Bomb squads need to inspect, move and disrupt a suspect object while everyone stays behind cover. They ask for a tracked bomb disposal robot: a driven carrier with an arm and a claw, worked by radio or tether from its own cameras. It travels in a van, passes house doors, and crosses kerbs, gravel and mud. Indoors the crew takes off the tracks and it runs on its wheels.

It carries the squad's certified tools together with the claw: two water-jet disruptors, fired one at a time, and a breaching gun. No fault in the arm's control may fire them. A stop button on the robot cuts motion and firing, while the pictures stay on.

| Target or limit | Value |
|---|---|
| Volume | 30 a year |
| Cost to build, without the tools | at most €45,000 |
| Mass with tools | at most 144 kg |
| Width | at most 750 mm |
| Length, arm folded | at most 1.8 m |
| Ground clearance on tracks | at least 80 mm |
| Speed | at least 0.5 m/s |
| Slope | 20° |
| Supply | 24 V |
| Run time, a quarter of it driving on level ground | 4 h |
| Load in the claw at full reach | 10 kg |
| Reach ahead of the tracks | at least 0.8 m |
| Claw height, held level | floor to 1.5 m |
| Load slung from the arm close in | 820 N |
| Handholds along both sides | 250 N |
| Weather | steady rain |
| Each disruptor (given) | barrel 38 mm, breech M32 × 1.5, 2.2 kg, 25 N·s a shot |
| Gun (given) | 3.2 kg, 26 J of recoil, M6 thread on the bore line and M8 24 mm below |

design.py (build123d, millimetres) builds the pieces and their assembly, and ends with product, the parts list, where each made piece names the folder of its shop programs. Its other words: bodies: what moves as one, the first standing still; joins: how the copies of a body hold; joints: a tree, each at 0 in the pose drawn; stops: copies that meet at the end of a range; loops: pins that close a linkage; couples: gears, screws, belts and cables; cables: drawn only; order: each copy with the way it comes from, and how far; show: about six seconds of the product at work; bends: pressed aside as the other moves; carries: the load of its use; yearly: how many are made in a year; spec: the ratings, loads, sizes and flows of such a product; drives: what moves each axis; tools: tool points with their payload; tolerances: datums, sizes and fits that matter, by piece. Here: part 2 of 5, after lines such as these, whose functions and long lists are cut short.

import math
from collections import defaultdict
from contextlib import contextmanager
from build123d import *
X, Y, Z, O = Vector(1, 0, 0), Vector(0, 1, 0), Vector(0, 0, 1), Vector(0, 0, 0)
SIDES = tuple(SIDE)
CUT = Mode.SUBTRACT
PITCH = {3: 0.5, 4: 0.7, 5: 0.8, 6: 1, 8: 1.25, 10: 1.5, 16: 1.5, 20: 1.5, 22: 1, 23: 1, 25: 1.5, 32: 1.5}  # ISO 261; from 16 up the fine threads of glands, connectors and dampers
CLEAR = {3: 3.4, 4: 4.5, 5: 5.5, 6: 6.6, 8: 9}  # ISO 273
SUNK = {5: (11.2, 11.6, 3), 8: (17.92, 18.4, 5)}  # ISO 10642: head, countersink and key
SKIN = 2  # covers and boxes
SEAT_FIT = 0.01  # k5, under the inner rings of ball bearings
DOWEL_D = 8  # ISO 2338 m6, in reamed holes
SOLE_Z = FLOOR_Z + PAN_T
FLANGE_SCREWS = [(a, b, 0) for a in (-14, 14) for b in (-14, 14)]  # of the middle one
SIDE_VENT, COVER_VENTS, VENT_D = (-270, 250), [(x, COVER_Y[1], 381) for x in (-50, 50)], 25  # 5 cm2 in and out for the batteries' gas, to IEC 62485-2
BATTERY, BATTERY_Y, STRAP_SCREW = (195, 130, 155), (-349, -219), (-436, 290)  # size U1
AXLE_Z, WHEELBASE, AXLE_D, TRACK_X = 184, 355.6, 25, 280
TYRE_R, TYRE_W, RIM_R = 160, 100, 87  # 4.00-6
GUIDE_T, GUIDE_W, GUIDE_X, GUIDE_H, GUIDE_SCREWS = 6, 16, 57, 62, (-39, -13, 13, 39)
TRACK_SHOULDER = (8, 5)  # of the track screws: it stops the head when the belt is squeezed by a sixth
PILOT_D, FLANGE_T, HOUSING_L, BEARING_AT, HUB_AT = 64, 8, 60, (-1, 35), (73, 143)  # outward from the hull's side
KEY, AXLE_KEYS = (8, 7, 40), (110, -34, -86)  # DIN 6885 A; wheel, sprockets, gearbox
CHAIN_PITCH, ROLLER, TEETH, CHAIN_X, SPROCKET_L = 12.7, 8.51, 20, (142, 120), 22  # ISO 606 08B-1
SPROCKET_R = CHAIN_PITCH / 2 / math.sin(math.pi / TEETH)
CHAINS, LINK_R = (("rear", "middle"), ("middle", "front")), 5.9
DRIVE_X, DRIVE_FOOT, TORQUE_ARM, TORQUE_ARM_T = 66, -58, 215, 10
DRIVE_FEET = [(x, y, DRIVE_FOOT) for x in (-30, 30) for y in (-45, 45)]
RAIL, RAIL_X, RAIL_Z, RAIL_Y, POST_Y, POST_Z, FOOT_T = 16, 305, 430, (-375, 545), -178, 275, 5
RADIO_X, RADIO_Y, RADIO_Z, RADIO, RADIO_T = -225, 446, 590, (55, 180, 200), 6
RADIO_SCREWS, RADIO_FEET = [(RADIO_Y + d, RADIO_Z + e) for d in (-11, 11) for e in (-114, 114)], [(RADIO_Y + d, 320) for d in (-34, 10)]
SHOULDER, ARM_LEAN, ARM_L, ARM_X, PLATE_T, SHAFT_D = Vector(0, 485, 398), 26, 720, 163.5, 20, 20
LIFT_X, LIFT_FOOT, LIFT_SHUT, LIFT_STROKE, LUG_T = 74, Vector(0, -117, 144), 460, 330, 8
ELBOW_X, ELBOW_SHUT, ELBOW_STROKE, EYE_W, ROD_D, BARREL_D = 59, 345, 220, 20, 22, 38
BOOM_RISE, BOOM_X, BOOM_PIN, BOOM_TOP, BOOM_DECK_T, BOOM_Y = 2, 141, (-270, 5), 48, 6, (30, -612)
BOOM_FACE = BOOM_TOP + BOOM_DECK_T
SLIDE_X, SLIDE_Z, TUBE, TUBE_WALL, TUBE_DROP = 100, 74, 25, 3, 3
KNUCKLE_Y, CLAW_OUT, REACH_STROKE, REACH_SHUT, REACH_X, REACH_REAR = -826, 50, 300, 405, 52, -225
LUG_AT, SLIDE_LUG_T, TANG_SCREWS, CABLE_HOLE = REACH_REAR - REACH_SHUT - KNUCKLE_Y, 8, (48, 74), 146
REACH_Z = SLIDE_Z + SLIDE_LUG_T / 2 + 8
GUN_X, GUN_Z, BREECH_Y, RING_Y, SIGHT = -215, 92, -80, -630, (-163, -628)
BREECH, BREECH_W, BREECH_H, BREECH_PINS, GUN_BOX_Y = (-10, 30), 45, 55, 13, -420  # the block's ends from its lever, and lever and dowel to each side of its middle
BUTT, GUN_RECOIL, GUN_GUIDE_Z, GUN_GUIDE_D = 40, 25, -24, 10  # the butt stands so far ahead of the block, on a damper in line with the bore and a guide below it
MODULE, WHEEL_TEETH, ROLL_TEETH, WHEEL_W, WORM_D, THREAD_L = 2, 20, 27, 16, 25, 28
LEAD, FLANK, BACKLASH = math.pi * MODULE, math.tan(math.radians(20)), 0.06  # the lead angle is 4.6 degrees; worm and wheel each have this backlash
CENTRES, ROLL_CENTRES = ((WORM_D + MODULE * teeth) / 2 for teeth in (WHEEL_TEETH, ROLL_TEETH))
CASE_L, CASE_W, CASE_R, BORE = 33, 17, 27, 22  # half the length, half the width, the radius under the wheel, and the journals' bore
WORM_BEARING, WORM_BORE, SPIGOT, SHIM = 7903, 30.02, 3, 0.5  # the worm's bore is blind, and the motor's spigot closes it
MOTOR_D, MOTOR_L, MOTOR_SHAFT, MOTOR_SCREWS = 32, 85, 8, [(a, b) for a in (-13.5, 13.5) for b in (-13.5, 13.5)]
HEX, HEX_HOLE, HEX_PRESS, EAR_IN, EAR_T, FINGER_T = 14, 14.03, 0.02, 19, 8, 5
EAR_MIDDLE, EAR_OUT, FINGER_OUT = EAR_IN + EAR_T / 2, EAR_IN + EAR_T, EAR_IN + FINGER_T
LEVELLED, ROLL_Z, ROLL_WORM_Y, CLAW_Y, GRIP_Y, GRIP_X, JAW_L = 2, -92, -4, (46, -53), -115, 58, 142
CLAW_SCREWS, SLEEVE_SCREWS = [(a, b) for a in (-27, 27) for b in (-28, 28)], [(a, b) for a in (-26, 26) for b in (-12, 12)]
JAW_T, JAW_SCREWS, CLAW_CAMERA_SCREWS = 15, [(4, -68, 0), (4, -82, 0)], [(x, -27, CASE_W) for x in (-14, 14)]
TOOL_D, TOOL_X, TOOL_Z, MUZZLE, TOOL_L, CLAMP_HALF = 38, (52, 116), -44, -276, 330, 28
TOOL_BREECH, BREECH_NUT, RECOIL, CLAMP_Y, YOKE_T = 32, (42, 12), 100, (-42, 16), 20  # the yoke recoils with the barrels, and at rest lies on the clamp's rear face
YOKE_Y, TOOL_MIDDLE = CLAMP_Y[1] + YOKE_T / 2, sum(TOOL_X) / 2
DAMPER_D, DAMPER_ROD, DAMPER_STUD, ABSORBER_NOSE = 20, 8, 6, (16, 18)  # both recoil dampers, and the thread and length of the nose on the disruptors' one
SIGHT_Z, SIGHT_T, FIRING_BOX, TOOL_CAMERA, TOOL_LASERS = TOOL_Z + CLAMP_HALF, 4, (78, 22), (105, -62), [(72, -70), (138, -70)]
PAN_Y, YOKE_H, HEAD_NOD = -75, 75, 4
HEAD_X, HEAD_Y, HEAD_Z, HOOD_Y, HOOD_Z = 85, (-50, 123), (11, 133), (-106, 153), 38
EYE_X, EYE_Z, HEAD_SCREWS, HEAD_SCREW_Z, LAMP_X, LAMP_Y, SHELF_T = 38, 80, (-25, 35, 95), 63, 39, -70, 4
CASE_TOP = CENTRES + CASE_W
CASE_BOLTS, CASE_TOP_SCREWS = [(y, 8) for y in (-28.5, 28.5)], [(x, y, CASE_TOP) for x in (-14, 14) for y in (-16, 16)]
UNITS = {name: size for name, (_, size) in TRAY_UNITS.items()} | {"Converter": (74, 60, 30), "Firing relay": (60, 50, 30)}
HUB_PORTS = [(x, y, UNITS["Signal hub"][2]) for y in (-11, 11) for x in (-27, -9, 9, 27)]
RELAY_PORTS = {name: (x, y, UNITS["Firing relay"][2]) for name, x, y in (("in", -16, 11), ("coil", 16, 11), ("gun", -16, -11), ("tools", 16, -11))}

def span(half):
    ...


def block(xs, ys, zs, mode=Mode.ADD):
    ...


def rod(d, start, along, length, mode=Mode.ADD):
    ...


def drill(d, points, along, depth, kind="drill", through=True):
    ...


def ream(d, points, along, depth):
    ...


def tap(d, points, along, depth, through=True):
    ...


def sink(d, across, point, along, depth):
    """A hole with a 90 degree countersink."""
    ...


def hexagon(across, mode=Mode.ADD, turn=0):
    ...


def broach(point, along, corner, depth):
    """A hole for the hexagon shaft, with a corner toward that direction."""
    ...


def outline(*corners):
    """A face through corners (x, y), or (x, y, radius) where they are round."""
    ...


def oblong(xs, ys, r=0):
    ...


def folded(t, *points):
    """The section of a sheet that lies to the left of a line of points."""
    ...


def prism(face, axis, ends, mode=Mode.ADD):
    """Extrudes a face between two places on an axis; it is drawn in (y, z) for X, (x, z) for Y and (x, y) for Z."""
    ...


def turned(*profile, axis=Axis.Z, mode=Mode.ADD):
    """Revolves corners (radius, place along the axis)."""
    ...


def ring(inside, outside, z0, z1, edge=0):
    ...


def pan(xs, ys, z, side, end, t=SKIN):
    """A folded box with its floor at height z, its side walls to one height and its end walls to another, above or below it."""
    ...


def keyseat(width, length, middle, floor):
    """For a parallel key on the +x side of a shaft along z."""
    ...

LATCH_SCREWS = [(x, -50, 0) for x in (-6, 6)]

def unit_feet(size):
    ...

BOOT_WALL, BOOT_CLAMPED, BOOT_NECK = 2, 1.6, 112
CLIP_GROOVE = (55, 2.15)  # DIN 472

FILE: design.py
def make_slide_lug():  # it lies between the slide's front guide and the sweep of the recoiling disruptors
    with BuildPart() as lug:
        prism(outline((TUBE / 2, -18), (REACH_X + 12, -11, 10), (REACH_X + 12, 11, 10), (TUBE / 2, 11)), Z, (0, SLIDE_LUG_T))
        tap(8, [(REACH_X, 0, 0)], Z, SLIDE_LUG_T)
    return lug.part


def make_actuator_post():
    with BuildPart() as post:
        ring(8.5, 22, 0, REACH_Z - 8 - BOOM_FACE, 0.5)
    return post.part


REEL_SCREWS, REEL_BOLTS, REEL_OUT = [(x, 0, 32) for x in (-34, -16)], (-5, 5), 44.5


def make_reel_plate():  # like the reel, it stays outboard of the tube's inner face, where the head can't reach
    half = TUBE / 2
    with BuildPart() as plate:
        prism(outline((-REEL_OUT, -half, 2), (-half, -half), (-half, half, 3), (8, half), (8, 22, 3), (-8, 44, 6), (-REEL_OUT, 44, 3)), Y, (-PLATE_T, 0))
        drill(CLEAR[5], REEL_SCREWS, -Y, PLATE_T)
        drill(CLEAR[5], [(-REEL_OUT, -PLATE_T / 2, z) for z in REEL_BOLTS], X, REEL_OUT - half)
    return plate.part


def make_breech_block():  # the lever holds it down, and a dowel in the deck takes the recoil
    bore, length = GUN_Z - BOOM_FACE, BREECH[1] - BREECH[0]
    with BuildPart() as breech:
        block(span(BREECH_W / 2), BREECH, (0, BREECH_H))
        tap(DAMPER_D, [(0, BREECH[1], bore)], -Y, length)
        ream(GUN_GUIDE_D, [(0, BREECH[1], bore + GUN_GUIDE_Z)], -Y, length)
        tap(8, [X * -BREECH_PINS], Z, 15, False)
        drill(8.2, [X * BREECH_PINS], Z, 15, through=False)
    return breech.part


def make_barrel_ring():
    z = GUN_Z - BOOM_FACE
    with BuildPart() as plate:
        with BuildSketch(Plane.XZ):
            with Locations((0, z)):
                Circle(27)
            Rectangle(40, z, align=(Align.CENTER, Align.MIN))
        extrude(amount=6, both=True)
        for s in SIDES:  # flared, so that the gun tilts by 7 degrees to come out
            sink(22.5, 30.5, (0, s * 6, z), Y * -s, 12)
        tap(5, [(s * 14, 0, 0) for s in SIDES], Z, 13, False)
    return plate.part


SIGHT_H, CAMERA_FEET = 58, [(s * 14, 0, 0) for s in SIDES]


def make_sight_bracket():
    with BuildPart() as bracket:
        prism(folded(3, (-68, SIGHT_H - 3), (-12, SIGHT_H - 3), (-12, 0), (16, 0)), X, span(20))
        drill(CLEAR[5], [(s * 11, 6, 0) for s in SIDES], Z, 3)
        drill(CLEAR[4], [(x, -45, SIGHT_H) for x, _, _ in CAMERA_FEET], -Z, 3)
        drill(CLEAR[4], [(0, -12, SIGHT_H - 20)], Y, 3)
    return bracket.part


# ---------------------------------------------------------------- worm drives

CASE_FOOT, COVER_T, COVER_FIXINGS = (16, -CASE_R, 10), 1, [(x, 3, -CASE_R) for x in (-13, 13)]
CASE_CORNERS, POCKET_TOP = [(CASE_L, CASE_TOP), (-CASE_L, CASE_TOP), (-CASE_L, -CASE_R, CASE_R), CASE_FOOT, (CASE_L, -16)], 21
POCKET, WORM_BORE_L = (WHEEL_W / 2 + 1, 25.5), 2 * CASE_L - SPIGOT


def wheel_pocket():
    return oblong(span(POCKET[0]), span(POCKET[1]), 5.2)


def worm_bore(mouth, along, screws):
    rod(WORM_BORE, mouth, along, WORM_BORE_L, CUT)
    tap(3, screws, along, 7, False)


def worm_case():
    """The wheel turns about x; the worm lies above it along y."""
    prism(outline(*CASE_CORNERS), X, span(CASE_W))
    prism(wheel_pocket(), Z, (-CASE_R, POCKET_TOP), CUT)
    ream(BORE, [(CASE_W, 0, 0)], -X, 2 * CASE_W)
    worm_bore((0, CASE_L, CENTRES), -Y, [(a, CASE_L, CENTRES + b) for a, b in MOTOR_SCREWS])
    tap(3, COVER_FIXINGS, Z, 7, False)


COVER_WRAP, COVER_TAIL = 65, 12  # degrees round the case's nose, and length up its slope
COVER_SLOPE = math.degrees(math.atan2(CASE_CORNERS[-1][1] + CASE_R, CASE_L - CASE_FOOT[0]))
COVER_FLAT = (CASE_R - CASE_L, CASE_FOOT[0] - CASE_FOOT[2] * math.tan(math.radians(COVER_SLOPE / 2)))


def make_wheel_cover():  # wraps the mouth of the wheel's pocket, on sealant
    r = CASE_FOOT[2]
    with BuildPart() as cover:
        with BuildSketch(Plane.YZ):
            with BuildLine():
                for t in (0, COVER_T):
                    CenterArc((COVER_FLAT[0], 0), CASE_R + t, -90, -COVER_WRAP)
                    Line((COVER_FLAT[0], -CASE_R - t), (COVER_FLAT[1], -CASE_R - t))
                    heel = CenterArc((COVER_FLAT[1], r - CASE_R), r + t, -90, COVER_SLOPE)
                    tail = PolarLine(heel @ 1, COVER_TAIL, COVER_SLOPE)
                PolarLine(tail @ 1, COVER_T, COVER_SLOPE + 90)
                PolarLine(Vector(COVER_FLAT[0], 0) + Vector(0, -CASE_R).rotate(Axis.Z, -COVER_WRAP), COVER_T, -90 - COVER_WRAP)
            make_face()
        extrude(amount=CASE_W, both=True)
        drill(CLEAR[3], COVER_FIXINGS, -Z, COVER_T)
    return cover.part


TANG, TANG_END = TUBE / 2 - TUBE_WALL - 0.15, 86


def tang_outline():
    return oblong(span(TANG), (-TUBE_DROP - TANG, -TUBE_DROP + TANG), 2)


def make_knuckle():
    with BuildPart() as case:
        worm_case()
        prism(tang_outline(), Y, (CASE_L, TANG_END))
        tap(5, [(TANG, y, -TUBE_DROP) for y in TANG_SCREWS], -X, 2 * TANG)
    return case.part


def make_head_gearbox():
    with BuildPart() as case:
        worm_case()
        tap(4, [(-CASE_W, y, z) for y, z in CASE_BOLTS], X, 11, False)
        tap(3, CASE_TOP_SCREWS, -Z, 5.5, False)
    return case.part


BEARINGS = {6205: (25, 52, 15), 6808: (40, 52, 7), 6809: (45, 58, 7), 7903: (17, 30, 7)}
RACE = 0.5  # depth of an inner raceway
WORM_TIP, WORM_ROOT, WORM_END = WORM_D / 2 + MODULE, WORM_D / 2 - 1.25 * MODULE, CASE_L - SPIGOT - SHIM
WORM_JOURNAL, WORM_SHOULDER = BEARINGS[WORM_BEARING][0] + SEAT_FIT, WORM_END - BEARINGS[WORM_BEARING][2]
SLIP_JOURNAL, SLIP_LEAD = BEARINGS[WORM_BEARING][0] - 0.02, 1.5  # the roll worm's far journal, which finds its bearing blind, and its lead-in
WORM_KEYWAY = (2.1, 5)  # for the motor's 2 mm key to DIN 6885, with room to slide in
GROOVE_ROOT = LEAD / 2 + BACKLASH - 2.5 * MODULE * FLANK


def worm_blank(far=WORM_JOURNAL, lead=0.5):
    """The motor lies at +z; the journal at the far end has that diameter and lead-in."""
    neck, half = WORM_ROOT - 0.2, THREAD_L / 2
    side = lambda r, edge: [(MOTOR_SHAFT / 2, WORM_END), (r - 0.5, WORM_END), (r, WORM_END - edge), (r, WORM_SHOULDER), (neck, WORM_SHOULDER), (neck, half), (WORM_TIP, half - 2)]
    return [*side(WORM_JOURNAL / 2, 0.5), *[(a, -z) for a, z in side(far / 2, lead)[::-1]]]


def threaded_worm(blank):  # single start, right hand
    turns = math.ceil(THREAD_L / 2 / LEAD) + 1
    mouth = GROOVE_ROOT / 2 + (WORM_TIP + 0.3 - WORM_ROOT) * FLANK
    with BuildPart() as groove:
        with BuildLine():
            Helix(LEAD, LEAD, WORM_D / 2)
        with BuildSketch(Plane.XZ):
            Polygon((WORM_ROOT, -GROOVE_ROOT / 2), (WORM_TIP + 0.3, -mouth), (WORM_TIP + 0.3, mouth), (WORM_ROOT, GROOVE_ROOT / 2), align=None)
        sweep(is_frenet=True)
    with BuildPart() as worm:
        turned(*blank)
        for k in range(-turns, turns):
            add(Pos(0, 0, k * LEAD) * groove.part, mode=CUT)
        block((0, WORM_KEYWAY[1]), span(WORM_KEYWAY[0] / 2), span(WORM_END), CUT)
    return worm.part


def make_worm():
    return threaded_worm(worm_blank())


def make_roll_worm():
    return threaded_worm(worm_blank(SLIP_JOURNAL, SLIP_LEAD))


def tooth_gap(pitch, z):
    """At z from the middle plane the worm's thread is a rack with two unlike flanks, and the gap lies between their involutes."""
    r, rise = WORM_D / 2, MODULE / 2
    rho = math.hypot(r, z)
    root, top = pitch + r - math.sqrt((WORM_TIP + MODULE / 4) ** 2 - z ** 2), pitch + 1.75 * MODULE
    with BuildSketch() as gap:
        with BuildLine():
            flanks = []
            for s in SIDES:
                edge = s * (LEAD / 4 + BACKLASH / 2 - (rho - r) * FLANK) + rise * math.atan(z / r)
                base = pitch * math.cos(math.atan(FLANK * r / rho + s * rise * z / rho ** 2))
                roll = lambda radius: math.tan(a := math.acos(min(base / radius, 1))) - a
                radii = [root + (top - root) * k / 5 for k in range(6)]
                flanks.append(Spline(*[Vector(radius, 0).rotate(Axis.Z, math.degrees(edge / pitch + s * (roll(radius) - roll(pitch)))) for radius in radii]))
            for end in (0, 1):
                Line(flanks[0] @ end, flanks[1] @ end)
        make_face()
    return gap.sketch


def throated_wheel(teeth, outside, tooth=0):
    """Its rim wraps the worm, so that the teeth bear along lines; one tooth stands so many degrees from +x."""
    pitch, half, throat = MODULE * teeth / 2, WHEEL_W / 2, WORM_D / 2 - MODULE
    with BuildPart() as gap:
        for k in range(-3, 4):
            with BuildSketch(Plane.XY.offset(k * (half + 0.1) / 3)):
                add(tooth_gap(pitch, k * (half + 0.1) / 3))
        loft()
    with BuildSketch(Plane.XZ) as section:
        add(outline((0, -half), (outside - 1, -half), (outside, 1 - half), (outside, half - 1), (outside - 1, half), (0, half)))
        with Locations((pitch + WORM_D / 2, 0)):
            Circle(throat, mode=CUT)
    revolve(section.sketch, Axis.Z)
    with PolarLocations(0, teeth, tooth + 180 / teeth):
        add(gap.part, mode=CUT)


TOOTH = -90 / WHEEL_TEETH  # a quarter pitch from a corner of the hexagon, so that like wheels mesh on both sides of the grip's worm


def make_worm_wheel():
    with BuildPart() as wheel:
        throated_wheel(WHEEL_TEETH, 23, TOOTH)
        with BuildSketch():
            hexagon(HEX - HEX_PRESS)
        extrude(amount=WHEEL_W, both=True, mode=CUT)
    return wheel.part


ROLL_HUB, ROLL_BORE, ROLL_KEY, ROLL_KEYSEAT, ROLL_KEYWAY = 1.5, 40.03, (4, 4, 10), 17.5, 21.8  # DIN 6885 A


def make_roll_wheel():  # it passes through the front bearing's seat
    with BuildPart() as wheel:
        throated_wheel(ROLL_TEETH, 28.8)
        rod(ROLL_BORE + 4, (0, 0, WHEEL_W / 2), Z, ROLL_HUB)
        rod(ROLL_BORE, (0, 0, -WHEEL_W), Z, 2 * WHEEL_W, CUT)
        block((0, ROLL_KEYWAY), span(ROLL_KEY[0] / 2), span(WHEEL_W), CUT)
    return wheel.part


def make_journal():
    r, end = BORE / 2 - 0.05, EAR_IN - 0.15  # room for the acetal's growth, and for the ears to slide on
    with BuildPart() as journal:
        turned((0, WHEEL_W / 2), (r - 0.5, WHEEL_W / 2), (r, WHEEL_W / 2 + 0.5), (r, CASE_W + 0.1), (15, CASE_W + 0.1), (15, end), (0, end))
        broach((0, 0, WHEEL_W / 2), Z, X, end - WHEEL_W / 2)
    return journal.part


def hexagon_ends(half):
    r = HEX / 2
    return [(0, -half), (r - 0.5, -half), (r + 1.5, 2 - half), (r + 1.5, half - 2), (r - 0.5, half), (0, half)]


def hexagon_shaft(half):
    with BuildPart() as shaft:
        with BuildSketch():
            hexagon(HEX)
        extrude(amount=half, both=True)
        turned(*hexagon_ends(half), mode=Mode.INTERSECT)
        for s in SIDES:
            tap(6, [(0, 0, s * half)], Z * -s, 13, False)
    return shaft.part


def make_tilt_shaft():
    return hexagon_shaft(EAR_OUT)


def make_jaw_shaft():
    return hexagon_shaft(FINGER_OUT)


# ---------------------------------------------------------------- claw

ROLL_WORM_Z = ROLL_Z + ROLL_CENTRES
ROLL_SEAT = ROLL_WORM_Y + WHEEL_W / 2 + ROLL_HUB  # the rear bearing begins here
CLAW_TOP, CLAW_HUMP = ROLL_Z + 34, ROLL_WORM_Z + CASE_W


CLAW_BORES = [(58.02, ROLL_SEAT), (52.02, ROLL_SEAT + 7), (49, CLAW_Y[0])]  # seats for a 6809 and a 6808 bearing: diameter, and where it ends


def claw_outline():
    (rear, front), back, fore = CLAW_Y, ROLL_WORM_Y + CASE_W, ROLL_WORM_Y - CASE_W
    return outline((rear, ROLL_Z - 34), (rear, CLAW_TOP), (back, CLAW_TOP, 8.5), (back, CLAW_HUMP + 4, 20), (22, 20, 17), (fore, 20, 17), (fore, CLAW_TOP, 8.5), (front, CLAW_TOP), (front, ROLL_Z - 34))


def make_claw_block():
    rear, front = CLAW_Y
    with BuildPart() as body:
        prism(claw_outline(), X, span(CASE_L))
        for xs in ((-CASE_L, -EAR_OUT), span(EAR_IN), (EAR_OUT, CASE_L)):  # two ears stay
            block(xs, CLAW_Y, (CLAW_HUMP, 20), CUT)
        for d, end in CLAW_BORES:
            rod(d, (0, front, ROLL_Z), Y, end - front, CUT)
        broach((-EAR_OUT, 0, 0), X, Z, 2 * EAR_OUT)
        tap(4, [(s * EAR_MIDDLE, ROLL_WORM_Y - CASE_W, 0) for s in SIDES], Y, CASE_W - ROLL_WORM_Y - HEX / 2)
        worm_bore((-CASE_L, ROLL_WORM_Y, ROLL_WORM_Z), X, [(-CASE_L, ROLL_WORM_Y + a, ROLL_WORM_Z + b) for a, b in MOTOR_SCREWS])
        for y, way in ((rear, -Y), (front, Y)):
            tap(4, [(a, y, ROLL_Z + b) for a, b in CLAW_SCREWS], way, 9, False)
    return body.part


def make_claw_plate():  # takes a pull on the gripper from the front bearing's outer ring
    with BuildPart() as plate:
        prism(oblong(span(CASE_L), span(34), 4), Z, (0, 3))
        drill(54, [O], Z, 3)
        drill(CLEAR[4], [(a, b, 0) for a, b in CLAW_SCREWS], Z, 3)
    return plate.part


ROLL_CLIP = (37.5, ROLL_SEAT + 7, ROLL_SEAT + 8.85)  # groove to DIN 471
ROTOR_SLOT = (ROLL_SEAT + 15.5, 15)  # for the pin that turns the slip ring: middle and floor


def make_roll_sleeve():  # along z as the claw's y; it carries the gripper and holds its motor
    face, bearing, wheel, (groove, clip, past) = GRIP_Y + CASE_L, CLAW_Y[1], ROLL_WORM_Y - WHEEL_W / 2, ROLL_CLIP
    fore, aft = (45 + SEAT_FIT) / 2, (40 + SEAT_FIT) / 2
    with BuildPart() as sleeve:
        turned((23.5, face), (33, face), (33, face + 10), (24.3, face + 10), (24.3, bearing), (fore, bearing), (fore, bearing + 7), (22.45, bearing + 8), (22.45, wheel - 1), (22, wheel - 0.5), (aft, wheel - 0.5),
               (aft, clip), (groove / 2, clip), (groove / 2, past), (aft, past), (19.95, past + 1), (19.95, clip + 8.5), (19.5, clip + 9), (16.5, clip + 9), (16.5, wheel - 12), (19, wheel - 12), (19, face + 6), (23.5, face + 6))
        keyseat(ROLL_KEY[0], ROLL_KEY[2], ROLL_WORM_Y + 1, ROLL_KEYSEAT)
        with BuildSketch(Plane.YZ.offset(ROTOR_SLOT[1])):
            with Locations((0, ROTOR_SLOT[0])):
                SlotOverall(ROLL_KEY[2], ROLL_KEY[0], rotation=90)
        extrude(amount=6, mode=CUT)
        drill(CLEAR[4], [(b, a, face) for a, b in SLEEVE_SCREWS], Z, 10)
        drill(5, [(24.3, 0, face + 22)], -X, 6)  # way for the claw camera's lead, which turns with the sleeve and is potted in with sealant that is not drawn
    return sleeve.part


def make_roll_spacer():  # a pull passes from the retaining ring by the rear bearing, the wheel and this to the front bearing
    with BuildPart() as tube:
        ring(45.1, 48.5, CLAW_Y[1] + 7, ROLL_WORM_Y - WHEEL_W / 2)
    return tube.part


GRIP_WEB = 11


def grip_outline():
    return oblong(span(GRIP_X), span(CASE_L), 6)


def grip_pocket():
    return oblong(span(POCKET[1]), span(POCKET[0]), 5.2)


def make_grip_body():  # the wheels fill their slots, and their teeth stay 2.5 inside the mouths
    with BuildPart() as body:
        prism(grip_outline(), Z, span(CASE_W))
        for s in SIDES:
            prism(grip_pocket(), X, (s * GRIP_WEB, s * GRIP_X), CUT)
        ream(BORE, [(s * CENTRES, 0, CASE_W) for s in SIDES], -Z, 2 * CASE_W)
        worm_bore((0, CASE_L, 0), -Y, [(a, CASE_L, b) for a, b in MOTOR_SCREWS])
        tap(4, [(a, CASE_L, b) for a, b in SLEEVE_SCREWS], -Y, 8, False)
        tap(3, CLAW_CAMERA_SCREWS, -Z, 5.5, False)
    return body.part


def make_finger():  # as the left one lies: its pivot at the origin, its tip toward -y
    with BuildPart() as finger:
        prism(outline((-13, 13, 12), (14, 13, 12), (13, -90, 7), (-5, -90, 7), (-13, -14, 20)), Z, (0, FINGER_T))
        broach(O, Z, X, FINGER_T)
        drill(CLEAR[5], JAW_SCREWS, Z, FINGER_T)
    return finger.part


def make_jaw():
    tip = 0.3 - CENTRES
    teeth = [(tip + 1.5 * (k % 2), -JAW_L + 2.5 * k) for k in range(7)]
    with BuildPart() as jaw:
        prism(outline((-4, -60, 4), (12, -60, 4), (14, -112, 45), (tip + 10, -JAW_L, 10), *teeth, (-4, -108, 25)), Z, span(JAW_T / 2))
        drill(CLEAR[5], [(x, y, -JAW_T / 2) for x, y, _ in JAW_SCREWS], Z, JAW_T)
    return jaw.part


def make_jaw_spacer():
    with BuildPart() as plate:
        prism(oblong((-4, 12), (-90, -60), 4), Z, span(EAR_IN - JAW_T))
        drill(CLEAR[5], [(x, y, JAW_T - EAR_IN) for x, y, _ in JAW_SCREWS], Z, 2 * (EAR_IN - JAW_T))
    return plate.part


# ---------------------------------------------------------------- tool mount

CLAMP_END, CHEEK_TOP = TOOL_X[1] + 26, 22
CHEEK_SCREW_Y, CHEEK_DOWEL_Z = (CLAMP_Y[0] + 10, CLAMP_Y[1] - 10), -50
FORK_SCREWS, CHEEK_SCREWS = ([(y, TOOL_Z + s * 22.5) for y in CHEEK_SCREW_Y] for s in SIDES)  # both pairs end in the barrel clamp; the lower one passes both cheeks and their spacer
CHEEK_DOWELS, CHEEK_DOWEL_SEAT = [(y, CHEEK_DOWEL_Z) for y in CHEEK_SCREW_Y], DOWEL_D - 0.02  # a press fit, reamed through cheeks and spacer as one set, on a hexagon mandrel
CHEEK_SPACER_Z, CHEEK_SPACER_END, CHEEK_SPACER_WALL = (TOOL_Z - CLAMP_HALF, -42), 7.5, 2.5  # it passes under the knuckle; each end reaches so far to both sides of its dowel
SIGHT_SCREWS = [(x, y) for x in (TOOL_MIDDLE, CLAMP_END - 7) for y in (-32, -14)]


def cheek_plate(clamp_screws):
    with BuildPart() as cheek:
        prism(outline((-22, CHEEK_TOP, 20), (60, CHEEK_TOP, 40), (172, -6, 10), (133, -64, 30), (52, -86, 12), (-44, -82, 6), (-44, -20, 6)), X, span(EAR_T / 2))
        broach((-EAR_T / 2, 0, 0), X, Y, EAR_T)
        tap(4, [(0, 0, CHEEK_TOP)], -Z, CHEEK_TOP - HEX / 2)
        for y, z in clamp_screws:  # the heads lie flush, to pass the knuckle
            sink(CLEAR[5], SUNK[5][1], (-EAR_T / 2, y, z), X, EAR_T)
        drill(CLEAR[5], [(-EAR_T / 2, *p) for p in FORK_SCREWS], X, EAR_T)
        ream(CHEEK_DOWEL_SEAT, [(-EAR_T / 2, *p) for p in CHEEK_DOWELS], X, EAR_T)
    return cheek.part


def make_tool_cheek():
    return cheek_plate([])


def make_clamp_cheek():
    return cheek_plate(CHEEK_SCREWS)


def cheek_spacer_outline():
    return oblong((CHEEK_SCREW_Y[0] - CHEEK_SPACER_END, CHEEK_SCREW_Y[1] + CHEEK_SPACER_END), CHEEK_SPACER_Z, 6)


def cheek_spacer_window():
    (front, rear), (low, high) = CHEEK_SCREW_Y, CHEEK_SPACER_Z
    return oblong((front + CHEEK_SPACER_END, rear - CHEEK_SPACER_END), (low + CHEEK_SPACER_WALL, high - CHEEK_SPACER_WALL), 5.2)


def make_cheek_spacer():  # a box that is dowelled to both cheeks and closes their fork, so that both share the recoil of the barrels beside them
    with BuildPart() as spacer:
        prism(cheek_spacer_outline(), X, span(EAR_IN))
        prism(cheek_spacer_window(), X, span(EAR_IN), CUT)
        drill(CLEAR[5], [(-EAR_IN, *p) for p in FORK_SCREWS], X, 2 * EAR_IN)
        ream(CHEEK_DOWEL_SEAT, [(-EAR_IN, *p) for p in CHEEK_DOWELS], X, 2 * EAR_IN)
    return spacer.part


def make_barrel_clamp():  # the disruptors' 38 mm barrels slide in it, and the shock absorber is screwed into its front
    (front, rear), (thread, nose) = CLAMP_Y, ABSORBER_NOSE
    with BuildPart() as clamp:
        prism(outline((EAR_OUT, -CLAMP_HALF), (CLAMP_END, -CLAMP_HALF, 24), (CLAMP_END, CLAMP_HALF, 3), (EAR_OUT, CLAMP_HALF)), Y, CLAMP_Y)
        drill(TOOL_D + 0.2, [(x, front, 0) for x in TOOL_X], Y, rear - front)
        tap(thread, [(TOOL_MIDDLE, front, 0)], Y, nose + 3, False)
        drill(DAMPER_ROD + 4, [(TOOL_MIDDLE, front, 0)], Y, rear - front)
        tap(5, [(EAR_OUT, y, z - TOOL_Z) for y, z in FORK_SCREWS + CHEEK_SCREWS], X, 14, False)
        tap(5, [(x, y, CLAMP_HALF) for x, y in SIGHT_SCREWS], -Z, 10, False)
    return clamp.part


def make_recoil_yoke():  # each barrel is clamped in it between its shoulder and its breech nut, and a knob keeps it from turning
    with BuildPart() as yoke:
        prism(oblong((TOOL_X[0] - 20, TOOL_X[1] + 20), (-CLAMP_HALF, 22), 14), Y, span(YOKE_T / 2))
        drill(TOOL_BREECH + 0.1, [(x, YOKE_T / 2, 0) for x in TOOL_X], -Y, YOKE_T)
        drill(CLEAR[DAMPER_STUD], [(TOOL_MIDDLE, YOKE_T / 2, 0)], -Y, YOKE_T)
        tap(8, [(x, 0, -CLAMP_HALF) for x in TOOL_X], Z, CLAMP_HALF - TOOL_BREECH / 2 + 0.5)
    return yoke.part


FIRING_FEET, LASER_FOOT = [(s * 30, 0, 0) for s in SIDES], (0, 0, 0)


def make_sight_plate():
    with BuildPart() as plate:
        prism(oblong((EAR_OUT + 8, CLAMP_END + 8), (-84, FIRING_BOX[1] + 22), 6), Z, (0, SIGHT_T))
        drill(CLEAR[5], [(x, y, 0) for x, y in SIGHT_SCREWS], Z, SIGHT_T)
        drill(CLEAR[4], [(FIRING_BOX[0] + p[0], FIRING_BOX[1], 0) for p in FIRING_FEET] + [(TOOL_CAMERA[0] + p[0], TOOL_CAMERA[1], 0) for p in CAMERA_FEET] + [(x, y, 0) for x, y in TOOL_LASERS], Z, SIGHT_T)
    return plate.part


# ---------------------------------------------------------------- head

YOKE_BASE = EAR_IN + 10
YOKE_SET_SCREWS = [(0, -16, (EAR_IN + YOKE_BASE) / 2), *[(s * EAR_MIDDLE, -16, YOKE_H) for s in SIDES]]  # on the flats of the two shafts


def yoke_outline():
    return outline((-16, EAR_IN), (16, EAR_IN), (16, YOKE_H + 16, 13), (-16, YOKE_H + 16, 13))


def make_pan_yoke():
    with BuildPart() as yoke:
        prism(yoke_outline(), X, span(EAR_OUT))
        block(span(EAR_IN), span(16), (YOKE_BASE, YOKE_H + 16), CUT)
        broach((-EAR_OUT, 0, YOKE_H), X, Z, 2 * EAR_OUT)
        broach((0, 0, EAR_IN), Z, X, YOKE_BASE - EAR_IN)
        tap(4, YOKE_SET_SCREWS, Y, 16 - HEX / 2)
    return yoke.part


TRAY_X, SHELF_Z = HEAD_X - SKIN, CASE_TOP + SHELF_T
HEAD_CAMERA_SCREWS, LAMP_SCREWS = [(x, 57, 0) for x in (-10, 10)], [(0, y, 0) for y in (-14, 14)]
HEAD_GLAND, SHELF_WAY, LAMP_WAY_Y = (-60, 0, HEAD_Z[0]), (-52, 86, CASE_TOP), -8
TERMINALS_AT, TERMINALS = (-55, 62), (26, 70, 24)
FACE_T, FACE_SCREWS = 1.5, [(x, HEAD_Y[0], 50) for x in (-70, 70)]


def make_head_tray():
    with BuildPart() as tray:
        pan(span(TRAY_X), HEAD_Y, HEAD_Z[0], HEAD_SCREW_Z + 10, HEAD_Z[1] - 2 * SKIN - 0.5)
        prism(oblong(span(EAR_OUT + 2), (-40, 44), 3), Z, (HEAD_Z[0], HEAD_Z[0] + SKIN), CUT)
        drill(53, [(s * EYE_X, HEAD_Y[0], EYE_Z) for s in SIDES], Y, SKIN)
        drill(CLEAR[3], FACE_SCREWS, Y, SKIN)
        drill(16.4, [HEAD_GLAND], Z, SKIN)
        drill(CLEAR[4], [(TERMINALS_AT[0], TERMINALS_AT[1] + y, HEAD_Z[0]) for _, y, _ in unit_feet(TERMINALS)], Z, SKIN)
        for s in SIDES:
            drill(CLEAR[4], [(s * TRAY_X, y, HEAD_SCREW_Z) for y in HEAD_SCREWS], X * -s, SKIN)
    return tray.part


def make_head_face():
    with BuildPart() as face:
        prism(oblong(span(TRAY_X - 0.5), (HOOD_Z - 6, HEAD_Z[1] - SKIN - 0.5), 2), Y, (HEAD_Y[0] - FACE_T, HEAD_Y[0]))
        drill(53, [(s * EYE_X, HEAD_Y[0], EYE_Z) for s in SIDES], -Y, FACE_T)
        drill(CLEAR[3], FACE_SCREWS, -Y, FACE_T)
    return face.part


def make_camera_shelf():
    x, top = TRAY_X - SKIN, HEAD_SCREW_Z + 10
    with BuildPart() as shelf:
        prism(folded(SHELF_T, (-x, top), (-x, CASE_TOP), (x, CASE_TOP), (x, top)), Y, (-36, 106))
        drill(CLEAR[3], CASE_TOP_SCREWS, Z, SHELF_T)
        drill(24, [SHELF_WAY], Z, SHELF_T)
        tap(4, [(s * EYE_X + a, b, CASE_TOP) for s in SIDES for a, b, _ in HEAD_CAMERA_SCREWS], Z, SHELF_T)
        for s in SIDES:
            tap(4, [(s * x, y, HEAD_SCREW_Z) for y in HEAD_SCREWS], X * -s, SHELF_T)
    return shelf.part


def make_head_hood():
    with BuildPart() as hood:
        prism(folded(SKIN, (HEAD_X, HOOD_Z), (HEAD_X, HEAD_Z[1]), (-HEAD_X, HEAD_Z[1]), (-HEAD_X, HOOD_Z)), Y, HOOD_Y)
        prism(outline((HOOD_Y[0], 90), (HOOD_Y[0], HOOD_Z), (-62, HOOD_Z)), X, span(HEAD_X), CUT)  # visor
        for s in SIDES:
            drill(CLEAR[4], [(s * HEAD_X, y, HEAD_SCREW_Z) for y in HEAD_SCREWS], X * -s, SKIN)
            drill(CLEAR[4], [(s * LAMP_X, LAMP_Y + y, HEAD_Z[1]) for _, y, _ in LAMP_SCREWS], -Z, SKIN)
            drill(12, [(s * LAMP_X, LAMP_WAY_Y, HEAD_Z[1])], -Z, SKIN)
    return hood.part


# ---------------------------------------------------------------- standard parts

def socket(across, top, depth):
    with BuildSketch(Plane.XY.offset(top)) as key:
        hexagon(across)
    extrude(key.sketch, -depth, mode=CUT)


def shank(d, length):
    edge = min(0.12 * d, 0.6)
    return (0, -length), (d / 2 - edge, -length), (d / 2, edge - length), (d / 2, 0)


def make_cap_screw(d, length):
    head, key = {3: (5.5, 2.5), 4: (7, 3), 5: (8.5, 4), 6: (10, 5), 8: (13, 6)}[d]
    with BuildPart() as screw:
        turned(*shank(d, length), (head / 2, 0), (head / 2, 0.9 * d), (0.45 * head, d), (0, d))
        socket(key, d, 0.55 * d)
    return screw.part


def make_button_screw(d, length):
    head, high, key = {3: (5.7, 1.65, 2), 4: (7.6, 2.2, 2.5), 5: (9.5, 2.75, 3), 6: (10.5, 3.3, 4), 8: (14, 4.4, 5)}[d]
    with BuildPart() as screw:
        turned(*shank(d, length), (head / 2, 0), (head / 2, 0.2 * high), (0.42 * head, 0.6 * high), (0.62 * key, high), (0, high))
        socket(key, high, 0.6 * high)
    return screw.part


def make_sunk_screw(d, length):
    head, _, key = SUNK[d]
    with BuildPart() as screw:
        turned(*shank(d, length)[:3], (d / 2, (d - head) / 2), (head / 2, 0), (0, 0))
        socket(key, 0, 0.38 * d)
    return screw.part


def make_coach_bolt():
    with BuildPart() as bolt:
        turned(*shank(8, 25), (10, 0), (10, 0.8), (7, 3.2), (3, 4.4), (0, 4.4))
        block(span(4), span(4), (-5, 0))
    return bolt.part

def make_track_screw():  # from the foot of its shoulder
    r, high = TRACK_SHOULDER[0] / 2, TRACK_SHOULDER[1]
    with BuildPart() as screw:
        turned(*shank(6, GUIDE_T - 0.5), (r, 0), (r, high), (7.5, high), (7.5, high + 1), (5.5, high + 2.6), (2.8, high + 3.4), (0, high + 3.4))
        socket(4, high + 3.4, 3)
    return screw.part


def make_dowel():
    with BuildPart() as dowel:
        ring(0, DOWEL_D, 0, 16, 0.8)
    return dowel.part


def make_screw_plug():
    with BuildPart() as plug:
        turned(*shank(16, 12), (10.5, 0), (10.5, 3), (0, 3))
        socket(8, 3, 7.5)
    return plug.part


def make_set_screw(d, length):
    with BuildPart() as screw:
        turned(*shank(d, length), (0, 0))
        socket(d / 2, 0, 0.4 * d)
    return screw.part


def make_lock_nut(d):
    across, body, high = {3: (5.5, 2.4, 3.9), 5: (8, 4.7, 6.2), 6: (10, 5.2, 7), 8: (13, 6.8, 9.2), 10: (16, 8.4, 11.4)}[d]
    with BuildPart() as nut:
        with BuildSketch():
            hexagon(across)
        extrude(amount=body)
        rod(0.9 * across, (0, 0, body), Z, high - body)
        rod(d, O, Z, high, CUT)
    return nut.part


WASHERS = {6: (18, 1.6), 8: (30, 1.5)}


def make_washer(d):
    with BuildPart() as washer:
        ring(d + 0.4, WASHERS[d][0], 0, WASHERS[d][1])
    return washer.part


HUB_WASHER_T = 4


def make_hub_washer():
    with BuildPart() as washer:
        ring(8.4, 32, 0, HUB_WASHER_T, 0.5)
    return washer.part


def make_worm_shim():
    with BuildPart() as shim:
        ring(22, 30, 0, SHIM)
    return shim.part


def make_clinch_nut():
    with BuildPart() as nut:
        turned((2, -0.9), (2.7, -0.9), (2.7, 0), (3.95, 0), (3.95, 2), (2, 2))
    return nut.part


def make_standoff():
    with BuildPart() as post:
        ring(3, 4.2, 0, 8)
    return post.part


def make_shoulder_screw():
    with BuildPart() as screw:
        turned((0, -16), (4.4, -16), (5, -15.4), (5, -3), (3.95, -3), (3.95, 0), (5.98, 0), (5.98, 40), (9, 40), (9, 47), (8, 48), (0, 48))
        socket(6, 48, 5)
    return screw.part


def make_key(width, high, length):
    with BuildPart() as key:
        with BuildSketch(Plane.YZ):
            SlotOverall(length, width, rotation=90)
        extrude(amount=high)
    return key.part


def make_inner_ring(size):
    bore, outside, width = BEARINGS[size]
    land = bore + 0.32 * (outside - bore)
    with BuildPart() as inner:
        ring(bore, land, 0, width)
        if size != 6205:  # the raceway, by which the thin bearings take thrust
            turned((land / 2 - RACE, width / 2 - 1.5), (land, width / 2 - 1.5), (land, width / 2 + 1.5), (land / 2 - RACE, width / 2 + 1.5), mode=CUT)
    return inner.part


def make_outer_ring(size):  # with its balls and seals
    bore, outside, width = BEARINGS[size]
    a, b = bore / 2 + 0.16 * (outside - bore) + 0.03, outside / 2 - 0.15 * (outside - bore)
    with BuildPart() as outer:
        turned((a, 0.4), (b, 0.4), (b, 0), (outside / 2, 0), (outside / 2, width), (b, width), (b, width - 0.4), (a, width - 0.4))
        if size != 6205:
            ring(2 * (a - RACE), 2 * b, width / 2 - 1.48, width / 2 + 1.48)
    return outer.part


def make_bore_circlip():
    with BuildPart() as clip:
        ring(46, CLIP_GROOVE[0], 0, 2)
        block((0, CLIP_GROOVE[0]), span(3), (0, 2), CUT)
    return clip.part


def make_shaft_circlip():  # two flat turns without lugs
    with BuildPart() as clip:
        ring(ROLL_CLIP[0], 44.3, 0, 1.7)
        block((0, 23), span(3), (0.85, 1.7), CUT)
    return clip.part


def make_shaft_seal():
    with BuildPart() as seal:
        turned((15.9, 1), (19, 1), (19, 5.5), (21.5, 5.5), (21.5, 0), (23.6, 0), (23.6, 7), (15.9, 7))
    return seal.part


def make_pivot_bush():
    with BuildPart() as bush:
        turned((10, -2), (14, -2), (14, 0), (12.015, 0), (12.015, 17.5), (11.5, 18), (10, 18))
    return bush.part


def make_tube_plug():
    with BuildPart() as plug:
        prism(oblong(span(RAIL / 2), span(RAIL / 2), 3), Z, (0, 3))
        prism(oblong(span(RAIL / 2 - 1.48), span(RAIL / 2 - 1.48), 1.5), Z, (-11, 0))
    return plug.part


GROMMETS = {"Grommet": (20, 16, SKIN, 23.5), "Deck grommet": (26, 22, BOOM_DECK_T, 31)}  # hole, bore, panel and flange


def make_grommet(name):
    hole, bore, panel, flange = GROMMETS[name]
    a, b, c = bore / 2, hole / 2, flange / 2
    with BuildPart() as grommet:
        turned((a, -panel - 2, 0.4), (c, -panel - 2, 0.8), (c, -panel, 0.8), (b, -panel), (b, 0), (c, 0, 0.8), (c, 2, 0.8), (a, 2, 0.4))
    return grommet.part


SLIM_GROMMETS = {"Lid grommet": (12, 8, SKIN), "Tube grommet": (14, 11, TUBE_WALL)}  # with thin lips


def make_slim_grommet(name):
    hole, bore, panel = SLIM_GROMMETS[name]
    a, b, c = bore / 2, hole / 2, hole / 2 + 2
    with BuildPart() as grommet:
        turned((a, -panel - 1.5), (c, -panel - 1.5), (c, -panel), (b, -panel), (b, 0), (c, 0), (c, 1.5), (a, 1.5))
    return grommet.part


def make_tube_bush():  # guards the cables at the tool tube's tail
    with BuildPart() as bush:
        prism(oblong(span(TUBE / 2), span(TUBE / 2), 3), Z, (0, 3))
        prism(oblong(span(TUBE / 2 - TUBE_WALL + 0.02), span(TUBE / 2 - TUBE_WALL + 0.02), 1.5), Z, (-11, 0))
        rod(15, (0, 0, -11), Z, 14, CUT)
    return bush.part


def make_boot_spacer():  # limits the squeeze on the boot's flange
    with BuildPart() as limiter:
        ring(4.3, 9, 0, BOOT_CLAMPED)
    return limiter.part


def make_gland():
    with BuildPart() as gland:
        with BuildSketch():
            hexagon(19)
        extrude(amount=3.5)
        turned((0, -8), (8, -8), (8, 0), (7.6, 0), (7.6, 5.5), (10.6, 5.5), (10.6, 19), (7.6, 25), (0, 25))
        rod(10, (0, 0, -8), Z, 33, CUT)
    return gland.part


def make_socket():  # M23 circular connector, keyed, with an M20 jam nut
    with BuildPart() as shell:
        turned((0, -12), (10, -12), (10, 0), (14, 0), (14, 3), (11.5, 3), (11.5, 15), (8, 15), (8, 5), (0, 5))
        block((6.5, 8.5), span(1), (5, 15))
    return shell.part


def make_flanged_socket():
    with BuildPart() as shell:
        add(make_socket())
        prism(oblong(span(18), span(18), 4), Z, (0, 3))
        drill(3.2, FLANGE_SCREWS, Z, 3)
    return shell.part


def jam_nut(d, across):
    with BuildPart() as nut:
        with BuildSketch():
            hexagon(across)
            Circle(d / 2, mode=CUT)
        extrude(amount=4)
    return nut.part


def make_vent():  # its mouth looks down from under a hood
    with BuildPart() as vent:
        turned((0, -11), (VENT_D / 2, -11), (VENT_D / 2, 0), (16, 0), (16, 10, 2), (0, 10))
        rod(19, (0, 0, -11), Z, 20, CUT)
        block((-16, -3), span(14), (1, 9), CUT)
    return vent.part


def make_reel_cable_clamp():  # from its screw; the cable runs along y
    with BuildPart() as clip:
        block((-CLIP_WAY[0], 6), span(6), (0, CLIP_T))
        rod(2 * CLIP_WAY[1], (-CLIP_WAY[0], -6, CLIP_WAY[1]), Y, 12)
        rod(6, (-CLIP_WAY[0], -6, CLIP_WAY[1]), Y, 12, CUT)
        drill(5.3, [O], Z, CLIP_T)
    return clip.part


PLUG_L, CLIP_WAY, CLIP_T = 52, (11.5, 5.3), 1.6


def make_plug():
    with BuildPart() as plug:
        turned((11.5, 6), (13.5, 6), (13.5, 22), (10.5, 24), (10.5, 38), (12, 38), (12, 44), (7.5, 46), (6.5, PLUG_L), (0, PLUG_L), (0, 15), (11.5, 15))
    return plug.part


def make_socket_cap():
    with BuildPart() as cap:
        turned((11.5, 6), (13.5, 6), (13.5, 17), (12, 19), (0, 19), (0, 15), (11.5, 15))
    return cap.part


def make_latch():  # from the top of its catch: z points off the wall, y up
    with BuildPart() as latch:
        prism(oblong(span(11), (-55, -18), 4), Z, (0, 1.2))
        prism(outline((-44, 1.2), (-19, 1.2), (-17, 10, 4), (-30, 10), (-44, 5)), X, span(7))
        prism(oblong(span(10.2), (-26, 2), 3), Z, (4.5, 6.5))
        prism(oblong(span(8.2), (-23, 0), 1), Z, (4.5, 6.5), CUT)
        drill(3.2, LATCH_SCREWS, Z, 1.2)
    return latch.part


# ---------------------------------------------------------------- bought units

def female(d, points, along, depth):
    return [{"male": False, "d": d, "pitch": PITCH[d], "from": list(Vector(p)), "to": list(Vector(p) + along * depth)} for p in points]


def male(d, z0, z1):
    return [{"male": True, "d": d, "pitch": PITCH[d], "from": [0, 0, z0], "to": [0, 0, z1]}]


def keyed_bore(z0, z1):
    rod(AXLE_D + 0.02, (0, 0, z0), Z, z1 - z0, CUT)
    block((0, AXLE_D / 2 + 3.3), span(KEY[0] / 2), (z0, z1), CUT)


HUB = (HUB_AT[1] - HUB_AT[0]) / 2


def make_rim():
    with BuildPart() as rim:
        turned((0, -HUB), (20, -HUB), (20, 14), (60, 14), (73, 4), (73, -40), (RIM_R - 3, -46), (RIM_R, -46), (RIM_R, -43), (76, -38), (76, 38), (RIM_R, 46), (RIM_R, 50, 1.4), (RIM_R - 3, 50), (72, 41), (64, 22, 6), (24, 18, 4), (20, HUB), (0, HUB))
        with BuildSketch(Plane.XY.offset(16)):  # heads of the bolts that join its halves
            with PolarLocations(44, 4, 45):
                hexagon(13)
        extrude(amount=10)
        keyed_bore(-HUB, HUB)
    return rim.part


def make_tyre():
    w = TYRE_W / 2
    with BuildPart() as tyre:
        turned((76, -38), (RIM_R, -43), (100, -w, 20), (TYRE_R, -w, 26), (TYRE_R, w, 26), (100, w, 20), (RIM_R, 46), (76, 38))
    return tyre.part


def make_valve():
    with BuildPart() as valve:
        turned((0, 0), (5, 0), (4, 10), (3, 10), (3, 17), (4, 17), (4, 26), (0, 26))
    return valve.part


SPROCKET_SCREW = (6, [(22.5, 0, 11)], -X, 6.7)


def make_sprocket():
    with BuildPart() as sprocket:
        turned((0, -3.6), (SPROCKET_R, -3.6), (SPROCKET_R + 3, -2.4), (SPROCKET_R + 3, 2.4), (SPROCKET_R, 3.6), (22.5, 3.6), (22.5, SPROCKET_L - 3.6), (0, SPROCKET_L - 3.6))
        with BuildSketch():
            with PolarLocations(SPROCKET_R, TEETH):
                Circle(ROLLER / 2 + 0.1)
                Polygon((0, -ROLLER / 2 - 0.1), (4, -6.2), (4, 6.2), (0, ROLLER / 2 + 0.1), align=None)
        extrude(amount=3.6, both=True, mode=CUT)
        keyed_bore(-4, SPROCKET_L)
        drill(*SPROCKET_SCREW)
    return sprocket.part


def make_drive_chain():  # from one sprocket at the origin to the next along x
    half = [Vector(k * CHAIN_PITCH, SPROCKET_R) for k in range(round(WHEELBASE / CHAIN_PITCH))] + [Vector(WHEELBASE, 0) + Vector(0, SPROCKET_R).rotate(Axis.Z, -360 * k / TEETH) for k in range(TEETH // 2)]
    pins = half + [Vector(WHEELBASE, 0) - p for p in half]
    with BuildPart() as chain:
        with BuildSketch(Plane.XY.offset(3.9), Plane.XY.offset(-7.3)):
            with Locations((WHEELBASE / 2, 0)):
                SlotCenterToCenter(WHEELBASE, 2 * SPROCKET_R + 8.8)
                SlotCenterToCenter(WHEELBASE, 2 * SPROCKET_R - 8.8, mode=CUT)
            with Locations(*pins):
                Circle(LINK_R)
        extrude(amount=3.4)
        with Locations(*pins):
            Cylinder(ROLLER / 2, 7.8)
    return chain.part


MOUNT_H = AXLE_Z + DRIVE_FOOT - TORQUE_ARM_T - SOLE_Z  # of each half of the torque arm's mount, squeezed by a tenth


def make_mount_rubber():
    with BuildPart() as rubber:
        turned((6, -TORQUE_ARM_T / 2), (10, -TORQUE_ARM_T / 2), (10, 0), (15, 0), (15, MOUNT_H + 1, 2), (6, MOUNT_H + 1))
    return rubber.part


def make_mount_sleeve():
    with BuildPart() as sleeve:
        ring(8.4, 12, 0, 2 * MOUNT_H + TORQUE_ARM_T)
    return sleeve.part


DRIVE_THREADS = (8, DRIVE_FEET, Z, 16)


def make_drive_gearbox():
    with BuildPart() as box:
        prism(outline((-62, DRIVE_FOOT, 4), (62, DRIVE_FOOT, 4), (62, 80, 20), (-62, 88, 4)), X, span(41))
        rod(45, (-41, 0, 0), X, 82, CUT)
        drill(*DRIVE_THREADS)
    return box.part


def make_drive_motor():
    with BuildPart() as motor:
        turned((0, -62), (40, -62), (40, -212, 3), (35, -212), (35, -255, 4), (0, -255), axis=Axis.Y)
    return motor.part


def make_drive_output():
    with BuildPart() as sleeve:
        turned((0, -42), (26, -42), (26, -41.1), (22.47, -41.1), (22.47, 41.1), (26, 41.1), (26, 42), (0, 42))
        keyed_bore(-42, 42)
    return sleeve.part


# Screw actuators, along z from the rear pin, which lies along x: shut length, stroke, barrel, rod, where the bore begins, and the nose's distance from the front pin
ACTUATORS = {"Lift": (LIFT_SHUT, LIFT_STROKE, BARREL_D, ROD_D, 70, 26), "Elbow": (ELBOW_SHUT, ELBOW_STROKE, BARREL_D, ROD_D, 60, 26), "Reach": (REACH_SHUT, REACH_STROKE, 33, 20, 50, 18)}


def eye(r, width, bore, neck):
    prism(outline((-r, -math.copysign(r, neck), r - 0.5), (r, -math.copysign(r, neck), r - 0.5), (r, neck), (-r, neck)), X, span(width / 2))
    rod(bore, (-width / 2, 0, 0), X, width, CUT)


def make_actuator(kind):
    shut, _, barrel, thick, start, nose = ACTUATORS[kind]
    with BuildPart() as housing:
        if kind == "Lift":
            eye(14, 22, 12, 23)
            prism(oblong((-24, 70), span(26), 20), Z, (22, 67))
            rod(46, (46, 0, 67), Z, 92)
            r, cap = barrel / 2, shut - nose - 10  # the wiper's cap begins here
            turned((0, 67), (r, 67), (r, cap - 1), (r - 1, cap - 1), (r - 1, cap), (r, cap), (r, cap + 4), (thick / 2 + 3, cap + 10), (0, cap + 10))
        elif kind == "Elbow":
            eye(16, EYE_W, SHAFT_D, 26)
            prism(outline((-31, -28, 12), (31, -28, 12), (29, 76, 27), (-29, 76, 27)), Z, (25, 98))
            rod(50, (0, 48, 98), Z, 84)
            prism(oblong(span(barrel / 2), span(barrel / 2), 9), Z, (98, shut - nose - 14))
            for s in SIDES:  # slots for the end switches
                block((s * (barrel / 2 - 2), s * barrel), span(3), (104, shut), CUT)
            rod(barrel - 2, (0, 0, shut - nose - 14), Z, 14)
        else:
            eye(10, 16, 8.2, 16)
            prism(oblong(span(22), (-22, 60), 18), Z, (15, 45))
            rod(38, (0, 38, 45), Z, 150)
            rod(barrel, (0, 0, 45), Z, shut - nose - 45)
        rod(thick + 6, (0, 0, start), Z, shut - nose - 12 - start, CUT)
        rod(thick + 0.1, (0, 0, start), Z, shut, CUT)
    return housing.part


def make_actuator_rod(kind):  # from its front pin
    shut, stroke, _, thick, start, nose = ACTUATORS[kind]
    r, width, bore = (10, 16, 8.2) if kind == "Reach" else (16, EYE_W, SHAFT_D)
    with BuildPart() as ram:
        eye(r, width, bore, -r - 6)
        turned((0, start - shut), (thick / 2 + 2.95, start - shut), (thick / 2 + 2.95, -nose - 12 - stroke), (thick / 2, -nose - 12 - stroke), (thick / 2, -r - 5), (0, -r - 5))
    return ram.part


def make_gear_motor():  # the encoder sits under the end cap
    r, spigot, seam = MOTOR_D / 2, BEARINGS[WORM_BEARING][1] / 2 - 0.01, 14 - MOTOR_L
    with BuildPart() as motor:
        prism(oblong(span(CASE_W), span(CASE_W), 4), Z, (-3, 0))
        turned((0, -MOTOR_L), (6, -MOTOR_L), (6, 2 - MOTOR_L), (r - 1, 2 - MOTOR_L, 2), (r - 1, seam - 0.5), (r - 1.5, seam), (r - 1, seam + 0.5), (r - 1, -38), (r, -38), (r, -3),
               (spigot, -3), (spigot, SPIGOT - 0.3), (spigot - 0.3, SPIGOT), (0, SPIGOT))
        rod(MOTOR_SHAFT + 0.02, (0, 0, -12), Z, 12 + SPIGOT, CUT)
        rod(12, (0, 0, -12.1), Z, 3.2, CUT)
        drill(3.2, [(a, b, -3) for a, b in MOTOR_SCREWS], Z, 3)
    return motor.part


def make_motor_shaft():
    with BuildPart() as shaft:
        ring(0, MOTOR_SHAFT - 0.03, -12, 22, 0.4)
        rod(11.8, (0, 0, -12), Z, 3)
        block((0, 4.8), span(0.98), (6, 20))
    return shaft.part


def make_slip_ring():
    with BuildPart() as stator:
        prism(oblong(span(CASE_L), span(34), 4), Z, (0, 3))
        ring(0, 44, -20, 0)
        rod(24, (0, 0, 3), Z, 8)
        rod(20, (0, 0, -20), Z, 15, CUT)
        drill(CLEAR[4], [(a, b, 0) for a, b in CLAW_SCREWS], Z, 3)
    return stator.part


def make_slip_rotor():
    with BuildPart() as rotor:
        turned((0, -36), (16.4, -36), (16.4, -24), (9.97, -24), (9.97, -5.05), (0, -5.05))
        rod(3.8, (0, -15, ROTOR_SLOT[0] - 1.5 - CLAW_Y[0]), -Y, 4.5)
    return rotor.part


POSTS = [(s * 72, 45, BATTERY[2] + 8) for s in SIDES]
POST_THREADS, PLUS_POST = (6, POSTS, -Z, 12), Vector(0, BATTERY_Y[1], SOLE_Z) + POSTS[1]


def make_battery():
    with BuildPart() as battery:
        prism(oblong(span(BATTERY[0] / 2), span(BATTERY[1] / 2), 6), Z, (0, BATTERY[2]))
        for post in POSTS:
            rod(16, post, -Z, 8)
        drill(*POST_THREADS)
    return battery.part


def make_battery_fuse():
    with BuildPart() as fuse:
        prism(oblong(span(11), (-46, 11), 4), Z, (0, 3))
        prism(oblong(span(10), (-42, -20), 2), Z, (3, 28))
        drill(CLEAR[6], [O], Z, 3)
    return fuse.part


def tray_threads(name):
    return 4, unit_feet(UNITS[name]), Z, 8


def make_tray_unit(name):
    a, b, c = UNITS[name]
    with BuildPart() as unit:
        prism(oblong(span(a / 2), span(b / 2), 3), Z, (0, c - 8))
        if name == "Drive controller":
            for k in range(-5, 6):
                block((9 * k - 1, 9 * k + 1), span(b / 2 - 18), (c - 8, c))
            for s in SIDES:
                block(span(40), (s * (b / 2 - 14), s * (b / 2 - 2)), (c - 8, c))
        elif name == "Signal hub":
            for p in HUB_PORTS:
                rod(12, p, -Z, 8)
        elif name == "Firing relay":
            for p in RELAY_PORTS.values():
                rod(12, p, -Z, 8)
        else:
            for s in SIDES:
                rod(12, (0, s * (b / 2 - 12), c - 8), Z, 8)
                for y in (-12, 0, 12) * (name == "Fuse block"):
                    block((s * 12, s * 28), (y - 2.5, y + 2.5), (c - 8, c))
        drill(*tray_threads(name))
    return unit.part


TERMINAL_THREADS = (4, unit_feet(TERMINALS), Z, 8)


def make_terminal_block():
    a, b, c = TERMINALS
    with BuildPart() as terminals:
        prism(oblong(span(a / 2), span(b / 2), 2), Z, (0, c))
        drill(4, [(s * 6, 8 * k - 28, c) for s in SIDES for k in range(8)], -Z, 4)
        drill(*TERMINAL_THREADS)
    return terminals.part


def make_stop_button():
    with BuildPart() as button:
        turned((0, -48), (11, -48), (11, 0), (14.5, 0), (14.5, 10), (9, 10), (9, 18), (20, 18), (20, 26, 5), (0, 30))
    return button.part


def make_key_switch():
    with BuildPart() as switch:
        turned((0, -48), (11, -48), (11, 0), (14.5, 0), (14.5, 8), (10, 13), (0, 13))
        block(span(1), span(11), (13, 34))
    return switch.part


def make_switch_nut():
    with BuildPart() as nut:
        ring(22, 30, 0, 6, 0.5)
    return nut.part


RADIO_SOCKET, RADIO_AERIAL = (-27, -40, -RADIO[2] / 2), (-32, 76, RADIO[2] / 2)
RADIO_COAX = [(-20, RADIO[1] / 2, z) for z in (-80, -60)]


def make_radio():
    t, w, h = RADIO
    with BuildPart() as radio:
        prism(oblong(span(w / 2), span(h / 2), 5), X, (-t, 0))
        prism(oblong(span(46), span(h / 2 + 26), 8), X, (-3, 0))
        prism(oblong(span(w), span(h), 0) - oblong(span(w / 2 - 0.8), span(h / 2 - 0.8), 5), X, (-t + 9, -t + 10), CUT)  # the lid's seam
        drill(7, [(-t, a * (w / 2 - 9), b * (h / 2 - 9)) for a in SIDES for b in (-1, 0, 1)], X, 2)
        drill(CLEAR[5], [(0, y - RADIO_Y, z - RADIO_Z) for y, z in RADIO_SCREWS], -X, 3)
        rod(23, RADIO_SOCKET, -Z, 15)
        for p in RADIO_COAX:
            rod(11, p, Y, 10)
        drill(8, [RADIO_AERIAL], -Z, 12)
    return radio.part


def make_aerial():
    with BuildPart() as aerial:
        turned((0, -10), (4, -10), (4, 0), (9, 0), (9, 28), (7, 30), (6.5, 350), (4, 375), (3.5, 420, 2), (0, 420))
    return aerial.part


def make_mast():
    with BuildPart() as mast:
        turned((0, -14), (4, -14), (4, 0), (22, 0), (22, 38), (11, 44), (11, 180), (3.5, 190), (3, 630), (0, 630))
    return mast.part


def make_whip():
    with BuildPart() as whip:
        turned((0, -14), (4, -14), (4, 0), (15, 0), (15, 16), (7, 30), (5, 60), (1.6, 66), (1.3, 1205), (3, 1207), (3, 1212), (0, 1214))
    return whip.part


SPEAKER_THREADS, TETHER_THREADS = (6, [(0, y, 0) for y in (-15, 15)], Z, 10), (6, [(x, 0, 0) for x in (-20, 20)], Z, 10)


def make_speaker():
    with BuildPart() as horn:
        turned((0, 46), (26, 46, 6), (30, -18), (38, -22), (38, -50), (34, -50), (24, -24), (13, -24), (11, -42, 4), (0, -44), axis=Axis.Y)
        block(span(14), span(24), (-44, -26))
    with BuildPart() as speaker:
        add(Pos(0, 0, 44) * horn.part)
        drill(*SPEAKER_THREADS)
    return speaker.part


def make_tether_reel():
    with BuildPart() as reel:
        prism(oblong(span(40), span(24), 4), Z, (0, 44))
        prism(oblong((-22, 50), (40, 102), 8), X, (-76, 66))
        for z in (22, 72):
            rod(22, (-12, -26, z), Y, 6)
        drill(7, [(x, -22, z) for x in (-66, 20, 56) for z in (54, 88)], Y, 1.5)  # screws of the cover
        drill(*TETHER_THREADS)
    return reel.part


REEL_THREADS, REEL_AT = (5, REEL_SCREWS, Y, 12), (-6, 56, 30)


def make_reel_box():
    with BuildPart() as box:
        prism(oblong((0, 72), (-14, 52), 3), X, (-50, REEL_AT[0]))
        block((REEL_AT[0], TUBE / 2 - 1), (0, 9), (-14, 22))  # the fixed leads leave this foot into the tube
        prism(oblong((-1, 73), (-15, 53)) - oblong((0.6, 71.4), (-13.4, 51.4), 2.4), X, (-45, -44), CUT)  # the lid's seam
        drill(5, [(-50, y, z) for y in (6, 66) for z in (-8, 46)], X, 1.5)
        rod(22, (-28, 72, 8), Y, 22)
        rod(17, O, Y, 5, CUT)
        drill(*REEL_THREADS)
    return box.part


def make_reel_drum():
    with BuildPart() as drum:
        turned((0, 0), (45, 0), (45, 2), (34, 4), (34, 12), (45, 14), (45, 16), (0, 16))
    return drum.part


CAMERA_THREADS, LASER_THREADS = (4, CAMERA_FEET, Z, 8), [(4, [LASER_FOOT], Z, 6), (4, [(0, 24, 9)], -Y, 8)]


CAMERAS = {"Aiming camera": (45, 22, None), "Tool camera": (56, 36, 14)}  # height, and the heights of lens and lamp window
CAMERA_GLAND = Vector(-30, 0, 36)  # of the one with a lamp
